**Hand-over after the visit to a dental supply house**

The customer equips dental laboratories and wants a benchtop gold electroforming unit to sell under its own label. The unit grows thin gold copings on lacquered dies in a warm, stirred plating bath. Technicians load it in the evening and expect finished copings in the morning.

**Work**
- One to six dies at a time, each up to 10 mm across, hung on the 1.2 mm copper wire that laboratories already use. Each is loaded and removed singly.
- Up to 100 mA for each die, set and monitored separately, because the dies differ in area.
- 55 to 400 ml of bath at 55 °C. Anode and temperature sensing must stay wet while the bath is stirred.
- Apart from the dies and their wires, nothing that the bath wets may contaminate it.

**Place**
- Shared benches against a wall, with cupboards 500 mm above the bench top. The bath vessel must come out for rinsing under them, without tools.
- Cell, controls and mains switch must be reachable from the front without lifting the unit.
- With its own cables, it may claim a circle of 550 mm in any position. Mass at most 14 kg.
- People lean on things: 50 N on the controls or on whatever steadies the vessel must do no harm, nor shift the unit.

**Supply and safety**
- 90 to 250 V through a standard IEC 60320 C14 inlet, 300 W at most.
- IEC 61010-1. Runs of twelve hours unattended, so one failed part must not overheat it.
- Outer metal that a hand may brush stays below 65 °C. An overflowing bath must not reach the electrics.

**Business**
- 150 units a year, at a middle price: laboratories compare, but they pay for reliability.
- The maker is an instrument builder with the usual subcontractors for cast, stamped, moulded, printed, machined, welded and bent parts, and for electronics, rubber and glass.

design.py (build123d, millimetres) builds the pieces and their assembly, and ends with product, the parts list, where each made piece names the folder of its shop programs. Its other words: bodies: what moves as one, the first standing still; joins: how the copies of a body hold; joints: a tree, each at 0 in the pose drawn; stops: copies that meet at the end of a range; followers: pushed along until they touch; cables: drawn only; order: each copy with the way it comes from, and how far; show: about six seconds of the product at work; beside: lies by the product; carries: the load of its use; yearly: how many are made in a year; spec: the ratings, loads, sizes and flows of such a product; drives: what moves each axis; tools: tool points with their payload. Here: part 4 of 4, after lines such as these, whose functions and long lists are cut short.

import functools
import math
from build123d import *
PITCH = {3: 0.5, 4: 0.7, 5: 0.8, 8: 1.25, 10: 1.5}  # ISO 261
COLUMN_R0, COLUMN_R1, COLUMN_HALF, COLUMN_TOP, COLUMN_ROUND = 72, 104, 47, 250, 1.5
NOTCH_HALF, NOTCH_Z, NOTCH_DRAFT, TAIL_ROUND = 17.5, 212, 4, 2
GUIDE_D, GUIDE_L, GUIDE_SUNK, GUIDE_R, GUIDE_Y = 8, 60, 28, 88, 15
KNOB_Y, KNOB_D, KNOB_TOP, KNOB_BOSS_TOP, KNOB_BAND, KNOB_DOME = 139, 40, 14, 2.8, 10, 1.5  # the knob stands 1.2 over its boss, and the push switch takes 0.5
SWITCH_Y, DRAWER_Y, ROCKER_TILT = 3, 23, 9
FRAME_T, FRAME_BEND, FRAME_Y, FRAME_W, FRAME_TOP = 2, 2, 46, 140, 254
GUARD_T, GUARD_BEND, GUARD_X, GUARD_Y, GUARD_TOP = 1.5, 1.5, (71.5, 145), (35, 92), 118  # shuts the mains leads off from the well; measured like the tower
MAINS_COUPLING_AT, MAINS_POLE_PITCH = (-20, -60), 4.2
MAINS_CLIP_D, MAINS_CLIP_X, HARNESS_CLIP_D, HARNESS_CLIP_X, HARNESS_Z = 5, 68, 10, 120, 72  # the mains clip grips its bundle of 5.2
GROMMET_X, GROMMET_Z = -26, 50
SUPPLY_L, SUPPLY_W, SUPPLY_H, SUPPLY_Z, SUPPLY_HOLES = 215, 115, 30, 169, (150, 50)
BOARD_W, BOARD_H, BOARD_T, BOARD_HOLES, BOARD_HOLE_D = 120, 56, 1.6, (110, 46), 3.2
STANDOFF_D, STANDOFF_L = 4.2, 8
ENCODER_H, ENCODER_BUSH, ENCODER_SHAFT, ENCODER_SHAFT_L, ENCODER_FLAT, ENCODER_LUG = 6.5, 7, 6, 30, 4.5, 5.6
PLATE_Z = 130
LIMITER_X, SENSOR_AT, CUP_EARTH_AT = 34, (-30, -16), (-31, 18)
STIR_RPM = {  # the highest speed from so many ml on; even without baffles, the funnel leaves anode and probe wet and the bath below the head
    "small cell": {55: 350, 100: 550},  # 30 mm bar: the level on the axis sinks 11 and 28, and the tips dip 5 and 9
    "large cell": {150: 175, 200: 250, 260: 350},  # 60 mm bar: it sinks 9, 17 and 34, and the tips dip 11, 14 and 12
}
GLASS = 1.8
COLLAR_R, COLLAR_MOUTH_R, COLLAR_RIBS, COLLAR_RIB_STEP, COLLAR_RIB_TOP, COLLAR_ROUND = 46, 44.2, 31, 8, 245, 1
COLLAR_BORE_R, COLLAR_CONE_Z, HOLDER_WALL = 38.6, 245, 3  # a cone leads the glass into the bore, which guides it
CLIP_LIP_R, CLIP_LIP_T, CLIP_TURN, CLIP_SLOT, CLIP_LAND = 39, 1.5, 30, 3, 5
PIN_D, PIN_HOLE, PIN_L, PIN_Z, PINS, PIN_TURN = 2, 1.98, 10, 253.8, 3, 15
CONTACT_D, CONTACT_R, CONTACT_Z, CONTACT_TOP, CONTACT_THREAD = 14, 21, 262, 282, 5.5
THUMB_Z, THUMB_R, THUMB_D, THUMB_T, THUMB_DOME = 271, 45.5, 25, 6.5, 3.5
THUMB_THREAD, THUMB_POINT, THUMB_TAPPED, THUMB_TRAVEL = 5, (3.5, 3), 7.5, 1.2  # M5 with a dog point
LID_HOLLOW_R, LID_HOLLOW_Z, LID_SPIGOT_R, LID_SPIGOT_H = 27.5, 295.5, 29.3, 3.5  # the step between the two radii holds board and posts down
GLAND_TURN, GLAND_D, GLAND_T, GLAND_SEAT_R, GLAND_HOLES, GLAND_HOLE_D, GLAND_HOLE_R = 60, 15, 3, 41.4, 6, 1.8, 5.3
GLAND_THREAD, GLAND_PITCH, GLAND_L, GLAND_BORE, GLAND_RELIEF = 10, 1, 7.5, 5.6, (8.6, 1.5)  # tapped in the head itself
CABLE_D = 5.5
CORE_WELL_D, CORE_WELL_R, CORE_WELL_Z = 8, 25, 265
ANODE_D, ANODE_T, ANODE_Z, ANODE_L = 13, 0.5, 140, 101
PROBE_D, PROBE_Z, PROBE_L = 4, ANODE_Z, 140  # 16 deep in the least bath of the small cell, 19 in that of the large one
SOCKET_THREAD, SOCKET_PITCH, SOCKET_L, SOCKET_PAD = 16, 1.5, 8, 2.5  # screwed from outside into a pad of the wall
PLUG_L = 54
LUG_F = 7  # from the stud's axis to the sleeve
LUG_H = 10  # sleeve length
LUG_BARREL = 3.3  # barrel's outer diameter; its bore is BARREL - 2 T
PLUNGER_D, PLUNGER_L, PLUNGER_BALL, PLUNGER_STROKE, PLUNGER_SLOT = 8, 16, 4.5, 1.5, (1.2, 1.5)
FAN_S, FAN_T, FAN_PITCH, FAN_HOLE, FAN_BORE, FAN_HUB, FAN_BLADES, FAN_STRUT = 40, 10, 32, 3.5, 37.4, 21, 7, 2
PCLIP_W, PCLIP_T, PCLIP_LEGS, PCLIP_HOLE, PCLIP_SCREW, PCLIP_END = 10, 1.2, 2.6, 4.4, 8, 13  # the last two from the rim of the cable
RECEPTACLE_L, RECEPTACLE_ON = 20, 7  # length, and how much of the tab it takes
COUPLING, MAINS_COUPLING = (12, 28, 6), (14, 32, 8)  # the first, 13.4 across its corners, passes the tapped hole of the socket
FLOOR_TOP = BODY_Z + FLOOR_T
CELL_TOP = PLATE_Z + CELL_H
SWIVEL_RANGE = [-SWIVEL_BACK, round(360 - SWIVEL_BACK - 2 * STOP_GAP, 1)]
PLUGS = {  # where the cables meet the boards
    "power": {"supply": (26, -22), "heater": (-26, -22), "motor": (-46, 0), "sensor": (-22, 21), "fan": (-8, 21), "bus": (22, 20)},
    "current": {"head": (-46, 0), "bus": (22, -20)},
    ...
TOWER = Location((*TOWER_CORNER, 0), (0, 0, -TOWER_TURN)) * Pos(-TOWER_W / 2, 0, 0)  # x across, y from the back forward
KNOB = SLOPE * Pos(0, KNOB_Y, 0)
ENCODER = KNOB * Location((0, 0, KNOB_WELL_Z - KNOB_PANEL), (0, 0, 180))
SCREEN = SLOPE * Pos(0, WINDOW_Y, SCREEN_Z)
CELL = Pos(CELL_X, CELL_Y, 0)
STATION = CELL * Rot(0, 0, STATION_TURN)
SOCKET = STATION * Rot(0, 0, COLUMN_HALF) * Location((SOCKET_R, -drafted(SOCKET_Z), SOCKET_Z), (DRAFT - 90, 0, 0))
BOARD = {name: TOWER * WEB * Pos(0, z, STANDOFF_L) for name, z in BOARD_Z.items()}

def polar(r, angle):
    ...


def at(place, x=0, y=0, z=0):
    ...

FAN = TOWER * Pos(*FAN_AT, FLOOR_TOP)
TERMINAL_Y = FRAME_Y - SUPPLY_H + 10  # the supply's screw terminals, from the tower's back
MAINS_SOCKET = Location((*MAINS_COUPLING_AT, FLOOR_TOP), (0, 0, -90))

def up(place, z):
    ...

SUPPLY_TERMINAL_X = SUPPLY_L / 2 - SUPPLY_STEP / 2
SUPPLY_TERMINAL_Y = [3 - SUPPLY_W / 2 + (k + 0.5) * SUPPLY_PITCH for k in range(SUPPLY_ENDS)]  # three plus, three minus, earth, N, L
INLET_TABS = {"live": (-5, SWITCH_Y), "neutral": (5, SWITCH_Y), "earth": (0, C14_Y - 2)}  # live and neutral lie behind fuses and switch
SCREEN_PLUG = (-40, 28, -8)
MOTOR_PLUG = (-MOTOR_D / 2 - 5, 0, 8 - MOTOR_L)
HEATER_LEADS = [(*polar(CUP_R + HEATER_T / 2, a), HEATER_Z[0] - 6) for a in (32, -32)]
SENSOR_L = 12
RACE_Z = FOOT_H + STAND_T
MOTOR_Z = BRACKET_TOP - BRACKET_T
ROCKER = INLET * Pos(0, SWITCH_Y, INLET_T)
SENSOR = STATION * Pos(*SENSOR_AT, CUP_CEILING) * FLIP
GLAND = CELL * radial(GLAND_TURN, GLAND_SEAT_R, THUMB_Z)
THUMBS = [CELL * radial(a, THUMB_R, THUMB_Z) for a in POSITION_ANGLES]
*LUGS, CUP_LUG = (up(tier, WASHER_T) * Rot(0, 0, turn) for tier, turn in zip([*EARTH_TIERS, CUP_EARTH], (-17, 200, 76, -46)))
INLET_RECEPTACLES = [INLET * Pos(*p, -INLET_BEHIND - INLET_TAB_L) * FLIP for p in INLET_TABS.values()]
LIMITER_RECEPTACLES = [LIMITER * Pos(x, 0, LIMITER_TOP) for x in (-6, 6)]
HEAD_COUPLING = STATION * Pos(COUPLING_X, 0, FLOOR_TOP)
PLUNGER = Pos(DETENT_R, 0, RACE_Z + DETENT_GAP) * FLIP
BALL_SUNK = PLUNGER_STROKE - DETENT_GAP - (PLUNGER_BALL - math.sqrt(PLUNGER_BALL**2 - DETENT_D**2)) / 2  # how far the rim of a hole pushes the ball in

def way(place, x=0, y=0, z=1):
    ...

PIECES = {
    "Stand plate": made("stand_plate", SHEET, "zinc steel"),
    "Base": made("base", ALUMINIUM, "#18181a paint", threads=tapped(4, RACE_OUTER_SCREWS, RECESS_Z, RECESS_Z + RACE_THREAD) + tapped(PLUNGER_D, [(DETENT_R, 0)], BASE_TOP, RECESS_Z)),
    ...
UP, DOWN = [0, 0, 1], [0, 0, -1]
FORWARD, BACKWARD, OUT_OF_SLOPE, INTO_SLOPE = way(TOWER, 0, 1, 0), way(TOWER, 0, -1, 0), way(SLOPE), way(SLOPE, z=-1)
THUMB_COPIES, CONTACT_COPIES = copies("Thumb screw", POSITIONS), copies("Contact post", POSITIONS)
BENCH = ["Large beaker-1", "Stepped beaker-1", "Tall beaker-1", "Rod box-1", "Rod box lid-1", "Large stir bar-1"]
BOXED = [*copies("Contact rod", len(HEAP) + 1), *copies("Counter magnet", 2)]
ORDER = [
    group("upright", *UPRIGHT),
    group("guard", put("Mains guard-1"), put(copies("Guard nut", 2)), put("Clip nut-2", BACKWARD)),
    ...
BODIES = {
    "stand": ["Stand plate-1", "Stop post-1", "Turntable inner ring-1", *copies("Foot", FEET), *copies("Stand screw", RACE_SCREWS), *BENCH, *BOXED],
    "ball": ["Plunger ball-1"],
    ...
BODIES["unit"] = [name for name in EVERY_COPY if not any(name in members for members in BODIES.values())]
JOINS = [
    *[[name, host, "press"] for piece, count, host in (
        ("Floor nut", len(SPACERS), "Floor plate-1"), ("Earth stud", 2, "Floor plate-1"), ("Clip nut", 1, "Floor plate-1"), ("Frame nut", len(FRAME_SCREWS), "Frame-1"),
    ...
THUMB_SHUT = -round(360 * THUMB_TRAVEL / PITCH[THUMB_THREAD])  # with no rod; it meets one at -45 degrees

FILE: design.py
JOINTS = [
    {"name": "swivel", "type": "hinge", "on": "stand", "moves": "unit", "at": [0, 0, RACE_Z], "axis": UP, "range": SWIVEL_RANGE, "holds_by": ["Drag pad-1", "Stand plate-1"]},
    {"name": "detent", "type": "slide", "on": "unit", "moves": "ball", "at": at(PLUNGER), "axis": UP, "range": [0, round(PLUNGER_STROKE - BALL_SUNK, 1)]},
    {"name": "stirrer", "type": "hinge", "on": "unit", "moves": "stirrer", "at": at(CELL, z=MOTOR_Z), "axis": DOWN},
    {"name": "menu knob", "type": "hinge", "on": "unit", "moves": "knob", "at": at(ENCODER), "axis": INTO_SLOPE},
    {"name": "mains switch", "type": "hinge", "on": "unit", "moves": "rocker", "at": at(ROCKER), "axis": [-1, 0, 0], "range": [0, 2 * ROCKER_TILT], "holds_by": ["Mains rocker-1", "Mains inlet-1"]},
    {"name": "holder", "type": "slide", "on": "unit", "moves": "holder", "at": at(STATION, GUIDE_R, 0, NOTCH_Z), "axis": UP, "range": [0, 45], "comes_out": True},
    # The glass stands on the hot plate, and the holder takes it along only when lifted. The plug is unscrewed before cell or head come right out
    {"name": "cell", "type": "slide", "on": "holder", "moves": "cell", "at": at(CELL, z=COLLAR_CONE_Z), "axis": UP, "range": [0, 125], "comes_out": True},
    {"name": "stir bar", "type": "hinge", "on": "cell", "moves": "stir bar", "at": at(CELL, z=PLATE_Z + GLASS), "axis": DOWN, "slack": True},
    {"name": "clip", "type": "hinge", "on": "cell", "moves": "clip", "at": at(CELL, z=PIN_Z), "axis": DOWN, "range": [0, CLIP_TURN], "holds_by": ["Closing clip-1", "Cell beaker-1"]},  # pressed together by the seal
    {"name": "head", "type": "slide", "on": "cell", "moves": "head", "at": at(CELL, z=CELL_TOP), "axis": UP, "range": [0, 112], "comes_out": True, "after": {"clip": CLIP_TURN}, "holds_by": "hand"},
    *[{"name": f"thumb screw {k + 1}", "type": "screw", "on": "head", "moves": f"thumb screw {k + 1}", "at": at(place), "axis": way(place), "pitch": PITCH[THUMB_THREAD],
       "range": [THUMB_SHUT, 2520], "comes_out": True}
      for k, place in enumerate(THUMBS)],
]


def lead(d, finish, *bends, body="unit", cores=1):
    """A cable along straight runs through these corners, bent at 3.6 diameters."""
    points = [Vector(p) for p in bends]
    runs = [(b - a).normalized() for a, b in zip(points, points[1:])]
    through = [(points[0], runs[0])]
    for corner, before, after in zip(points[1:], runs, runs[1:]):
        reach = 3.6 * d * math.tan(math.radians(before.get_angle(after)) / 2)
        through += [(corner - before * reach, before), (corner + after * reach, after)]
    through.append((points[-1], runs[-1]))
    return {"d": d, "cores": cores, "finish": finish, "through": [[body, [round(c, 2) for c in p], [round(c, 4) for c in run]] for p, run in through]}


def plug(board, name, z=0, x=0, y=0):
    return at(BOARD[board], PLUGS[board][name][0] + x, PLUGS[board][name][1] + y, BOARD_T + z)


WIRE, HEAVY_WIRE, RIBBON = 2.4, 2.8, 1  # 0.75 mm2, 1.5 mm2, flat cable
TERMINAL_Z = SUPPLY_Z - SUPPLY_TERMINAL_X - 3.3
CLAMP_Z = 4.5  # wire entries of the terminal blocks, above their board
CLAMP_Y = FRAME_Y + STANDOFF_L + BOARD_T + CLAMP_Z
RECEPTACLE_END, LUG_END = RECEPTACLE_L - RECEPTACLE_ON, LUG_F + LUG_H
IN_MAINS_CLIP = {"live": (0, 1.4), "neutral": (-1.2, -0.7), "earth": (1.2, -0.7)}  # forward and up from the clip's axis
MAINS_POLES = {"neutral": 1, "live": 0, "earth": -1}
IN_HARNESS_CLIP = {"head": (0, 2.4), "motor": (2.6, -1.4), "sensor": (0.2, -3.9), "heater": (-3.3, 0.2), "return": (-2.3, -2.6)}


def on_lug(lug, x):
    return at(lug, x, 0, LUG_BARREL / 2)


def mains(name, x, z=None):
    forward, above = IN_MAINS_CLIP[name]
    return at(TOWER, x, TERMINAL_Y + forward, z or FLOOR_TOP + PCLIP_T + MAINS_CLIP_D / 2 + above)


def on_pole(name, y):
    return at(MAINS_SOCKET, MAINS_POLES[name] * MAINS_POLE_PITCH, y, MAINS_COUPLING[2] / 2)


def pigtail(name, out, top):
    """From the inlet to its plug, in a loop that lets the shell rise 70; out: how far it runs straight at both ends."""
    receptacle, end = INLET_RECEPTACLES[list(INLET_TABS).index(name)], MAINS_COUPLING[1] / 2
    rise, fall = at(receptacle, z=RECEPTACLE_END + out), on_pole(name, end + out)
    return at(receptacle), rise, (*rise[:2], top), (*fall[:2], top), fall, on_pole(name, end)


def from_socket(name):
    end = -MAINS_COUPLING[1] / 2
    return on_pole(name, end), on_pole(name, end - 5), mains(name, MAINS_CLIP_X + 10)


def to_supply(name, terminal):
    return mains(name, SUPPLY_TERMINAL_Y[terminal]), mains(name, SUPPLY_TERMINAL_Y[terminal], TERMINAL_Z)


def harness(name, end):
    """Past the frame's gusset, and through the clip on the safe side of the guard."""
    forward, above = IN_HARNESS_CLIP[name]
    return [at(TOWER, x, GUARD_Y[1] + PCLIP_T + HARNESS_CLIP_D / 2 + forward, HARNESS_Z + above) for x in (52, end)]


def on_coupling(y):
    return at(HEAD_COUPLING, 0, y, COUPLING[2] / 2)


def low_voltage(terminal, side):
    x = GROMMET_X + 2.2 * side
    return at(TOWER, SUPPLY_TERMINAL_Y[terminal], TERMINAL_Y, TERMINAL_Z), at(TOWER, x, TERMINAL_Y, GROMMET_Z), at(TOWER, x, CLAMP_Y, GROMMET_Z), plug("power", "supply", CLAMP_Z, -2.5 * side, -3)


def heater_run(name, side):
    x = -PLUGS["power"]["heater"][0] - 2.5 * side
    return plug("power", "heater", CLAMP_Z, 2.5 * side, -3), at(TOWER, x, CLAMP_Y, 56), *harness(name, GUARD_X[1] + 10)


ENCODER_PLUG = up(ENCODER, -ENCODER_H - BOARD_T) * Pos(*PLUGS["encoder"]["processor"], 0)
HEAD_PLUG, PROBE_PLUG = (polar(*PLUGS["head"][name]) for name in ("cable", "probe"))
CORES, LOOP_Z = polar(CORE_WELL_R, GLAND_TURN), LID_HOLLOW_Z - 1.5
LIMITER_ENDS = [at(place, z=RECEPTACLE_END) for place in LIMITER_RECEPTACLES]

# Rails: mains 90 to 250 V, 1 A at 230 V, through both fuses and both poles of the inlet's switch and one keyed plug to the supply; earth by that plug's leading pole to the stud in the floor plate.
# 24 V, 8.4 A from the supply to the power board. 6.5 V, 1 A and 5 V, 1 A from the converters on that board, by the ribbon to the other two.
# Heater, 6.3 A: 24 V, limiter, jacket with its thermal fuse, MOSFET on the power board. Plate sensor: divider on the power board.
# Stirrer motor, 0.3 A: 24 V, speed set point and tacho from the power board to its built-in driver. It has no brake; the mains switch stops it.
# The processor works out the bath, names the cell and its bar, and keeps the stirrer within STIR_RPM, 175 to 550 rpm.
# Fan, 0.05 A: 24 V from the power board, whenever the mains is on. It blows up past the boards, and the air leaves by the slots in guard and floor, 1000 mm2 each: 15 K over the room at most.
# Anode: 6.5 V through a switch on the current board that is open unless the processor holds it shut. Cathodes: six sinks of 100 mA, each read back at its shunt.
# These and the bath probe run by harness, coupling, socket, plug and grey cable to the head board.
# Screen and encoder: 5 V and ports of the processor board, whose trimmer sets the contrast. The ribbon's fold lets the bezel stand 100 off its seat.
# Floor plate, frame, guard, supply, heater cup and 0 V are earthed, and the base through five toothed washers, its screws and the floor's clinch nuts, under 0.01 ohm.
# The mains leads stay behind frame and guard, over a closed floor; well, knob and head carry 24 V at most.
CABLES = [
    lead(WIRE, "blue plastic", *pigtail("neutral", 9, 102)),
    lead(WIRE, "brown plastic", *pigtail("live", 12, 107)),
    lead(WIRE, "green plastic", *pigtail("earth", 15, 112)),  # the longest of the three
    lead(WIRE, "brown plastic", *from_socket("live"), *to_supply("live", 8)),
    lead(WIRE, "blue plastic", *from_socket("neutral"), *to_supply("neutral", 7)),
    lead(WIRE, "green plastic", *from_socket("earth"), mains("earth", MAINS_CLIP_X - 8), on_lug(LUGS[0], LUG_END)),
    lead(WIRE, "green plastic", on_lug(LUGS[1], LUG_END), at(TOWER, SUPPLY_TERMINAL_Y[6], TERMINAL_Y, on_lug(LUGS[1], 0)[2]), at(TOWER, SUPPLY_TERMINAL_Y[6], TERMINAL_Y, TERMINAL_Z)),
    lead(WIRE, "green silicone", on_lug(LUGS[2], LUG_END), on_lug(LUGS[2], 28), at(STATION, -12, 38, 70), on_lug(CUP_LUG, 27.5), on_lug(CUP_LUG, LUG_F + 4)),
    lead(HEAVY_WIRE, "red plastic", *low_voltage(2, -1)),
    lead(HEAVY_WIRE, "black plastic", *low_voltage(3, 1)),
    lead(HEAVY_WIRE, "red silicone", *heater_run("heater", -1), at(STATION, 44, -40, 62), (*LIMITER_ENDS[1][:2], 62), LIMITER_ENDS[1]),
    lead(HEAVY_WIRE, "red silicone", LIMITER_ENDS[0], (*LIMITER_ENDS[0][:2], 68), at(STATION, *HEATER_LEADS[0][:2], 68), at(STATION, *HEATER_LEADS[0])),
    lead(HEAVY_WIRE, "black silicone", *heater_run("return", 1), at(STATION, 40, -42, 70), at(STATION, *HEATER_LEADS[1][:2], 70), at(STATION, *HEATER_LEADS[1])),
    lead(4, "grey plastic", plug("power", "motor", 7), plug("power", "motor", 24), *harness("motor", 138), at(STATION, -14, -52, 62), at(STATION, -47, -22, 60), at(STATION, -47, 0, 60),
         at(up(STATION, MOTOR_Z), *MOTOR_PLUG), cores=4),
    lead(2, "white silicone", plug("power", "sensor", 7), plug("power", "sensor", 24), *harness("sensor", 144), at(STATION, -38, -38, 74), at(STATION, -42, -12, 74), at(STATION, -40, -12, 96),
         at(STATION, *SENSOR_AT, 99), at(SENSOR, z=SENSOR_L), cores=2),
    lead(2, "black plastic", plug("power", "fan", 7), plug("power", "fan", 24), at(FAN, -30, 0, FAN_T - 1), at(FAN, -FAN_S / 2, 0, FAN_T - 1), cores=2),
    lead(5, "grey plastic", plug("current", "head", 7), plug("current", "head", 34), *harness("head", GUARD_X[1] + 14), on_coupling(-46), on_coupling(-COUPLING[1] / 2), cores=10),
    lead(5, "grey plastic", on_coupling(COUPLING[1] / 2), on_coupling(42), at(SOCKET, 0, 40, -32), at(SOCKET, 0, 0, -32), at(SOCKET, z=-SOCKET_L - 5), cores=10),
    lead(RIBBON, "grey plastic", plug("power", "bus", 9), plug("power", "bus", 17), plug("current", "bus", 17, y=-1), plug("current", "bus", 9, y=-1), cores=26),
    lead(RIBBON, "grey plastic", plug("current", "bus", 9, y=1), plug("current", "bus", 19, y=1), plug("processor", "bus", 19), plug("processor", "bus", 9), cores=26),
    lead(RIBBON, "grey plastic", plug("processor", "screen", 9), plug("processor", "screen", 24), at(TOWER, 4, 82, 170), at(TOWER, -22, 88, 170), at(SCREEN, *SCREEN_PLUG[:2], SCREEN_PLUG[2] - 7),
         at(SCREEN, *SCREEN_PLUG), cores=20),
    lead(2.5, "grey plastic", plug("processor", "encoder", 7), plug("processor", "encoder", 22), at(ENCODER_PLUG, z=-24), at(ENCODER_PLUG, z=-7), cores=4),
    lead(1.7, "grey plastic", at(GLAND, z=-GLAND_L), at(CELL, *CORES, THUMB_Z), at(CELL, *CORES, LOOP_Z), at(CELL, *HEAD_PLUG, LOOP_Z), at(CELL, *HEAD_PLUG, CONTACT_TOP + BOARD_T + 2), body="head", cores=10),
    lead(1, "white silicone", at(CELL, z=PROBE_Z + PROBE_L), at(CELL, z=LOOP_Z), at(CELL, *PROBE_PLUG, LOOP_Z), at(CELL, *PROBE_PLUG, CONTACT_TOP + BOARD_T + 2), body="head", cores=2),
    {"d": CABLE_D, "cores": 10, "finish": "#a9a590 plastic", "through": [
        ["unit", at(SOCKET, z=PLUG_L), way(SOCKET)], ["unit", [225, 16, 219], [0, 1, -0.15]], ["unit", [211, 57, 222], [-0.55, 0.75, 0.35]], ["head", [176, 67, 247], [-0.75, -0.3, 0.55]],
        ["head", at(GLAND, z=GLAND_T + 8), way(GLAND, z=-1)], ["head", at(GLAND, z=-GLAND_L), way(GLAND, z=-1)]]},
]

product = {
    "name": "Dental gold electroforming unit",
    "yearly": 150,
    "pieces": PIECES,
    "bodies": BODIES,
    "joins": JOINS,
    "joints": JOINTS,
    "stops": [*[{"joint": "swivel", "at": end, "between": ["Stop pin-1", "Stop post-1"]} for end in SWIVEL_RANGE],
              *[{"joint": f"thumb screw {k + 1}", "at": THUMB_SHUT, "between": list(pair)} for k, pair in enumerate(zip(THUMB_COPIES, CONTACT_COPIES))]],
    "followers": [{"joint": "detent", "between": ["Plunger ball-1", "Stand plate-1"], "toward": -1}],
    "drives": [{"joint": "stirrer", "by": ["Stirrer motor-1", "Stirrer motor shaft-1"], "rated": 0.02, "peak": 0.04, "speed": 6 * max(STIR_RPM["small cell"].values()), "brake": False}],
    "tools": [{"on": "Head body-1", "at": at(CELL, z=ANODE_Z), "payload_kg": 0.06}],  # six dies on their rods
    "carries": [{"on": ["Heater cup-1"], "newtons": 15}],  # the large cell, filled, with the head on it
    "cables": CABLES,
    "order": ORDER,
    "beside": BENCH + BOXED,
    "show": [
        {"move": {"mains switch": 2 * ROCKER_TILT}, "seconds": 0.3},
        {"move": {"swivel": 150}, "seconds": 1},
        {"move": {"cell": 20}, "seconds": 0.4},
        {"move": {"clip": CLIP_TURN}, "seconds": 0.3},
        {"move": {"head": 25, "thumb screw 2": 720}, "seconds": 0.6},
        {"move": {"head": 0, "thumb screw 2": 0}, "seconds": 0.6},
        {"move": {"clip": 0}, "seconds": 0.3},
        {"move": {"cell": 0, "menu knob": 180}, "seconds": 0.6},
        {"move": {"stirrer": 2160, "stir bar": 2160}, "seconds": 2, "steady": True},
    ],
    "spec": {
        "grams": 12000,
        "volts": 230,
        "watts": 300,  # the rating; it draws 185 while the bath warms up
        "hot": {"Heater jacket-1": 120},
        "loads": [{"on": "Holder-1", "newtons": 50, "way": DOWN, "at": at(STATION, -COLLAR_MOUTH_R - 1, 0, COLUMN_TOP)}, {"on": "Menu knob-1", "newtons": 50, "way": INTO_SLOPE, "at": at(KNOB, z=KNOB_TOP)}],  # a hand
    },
}
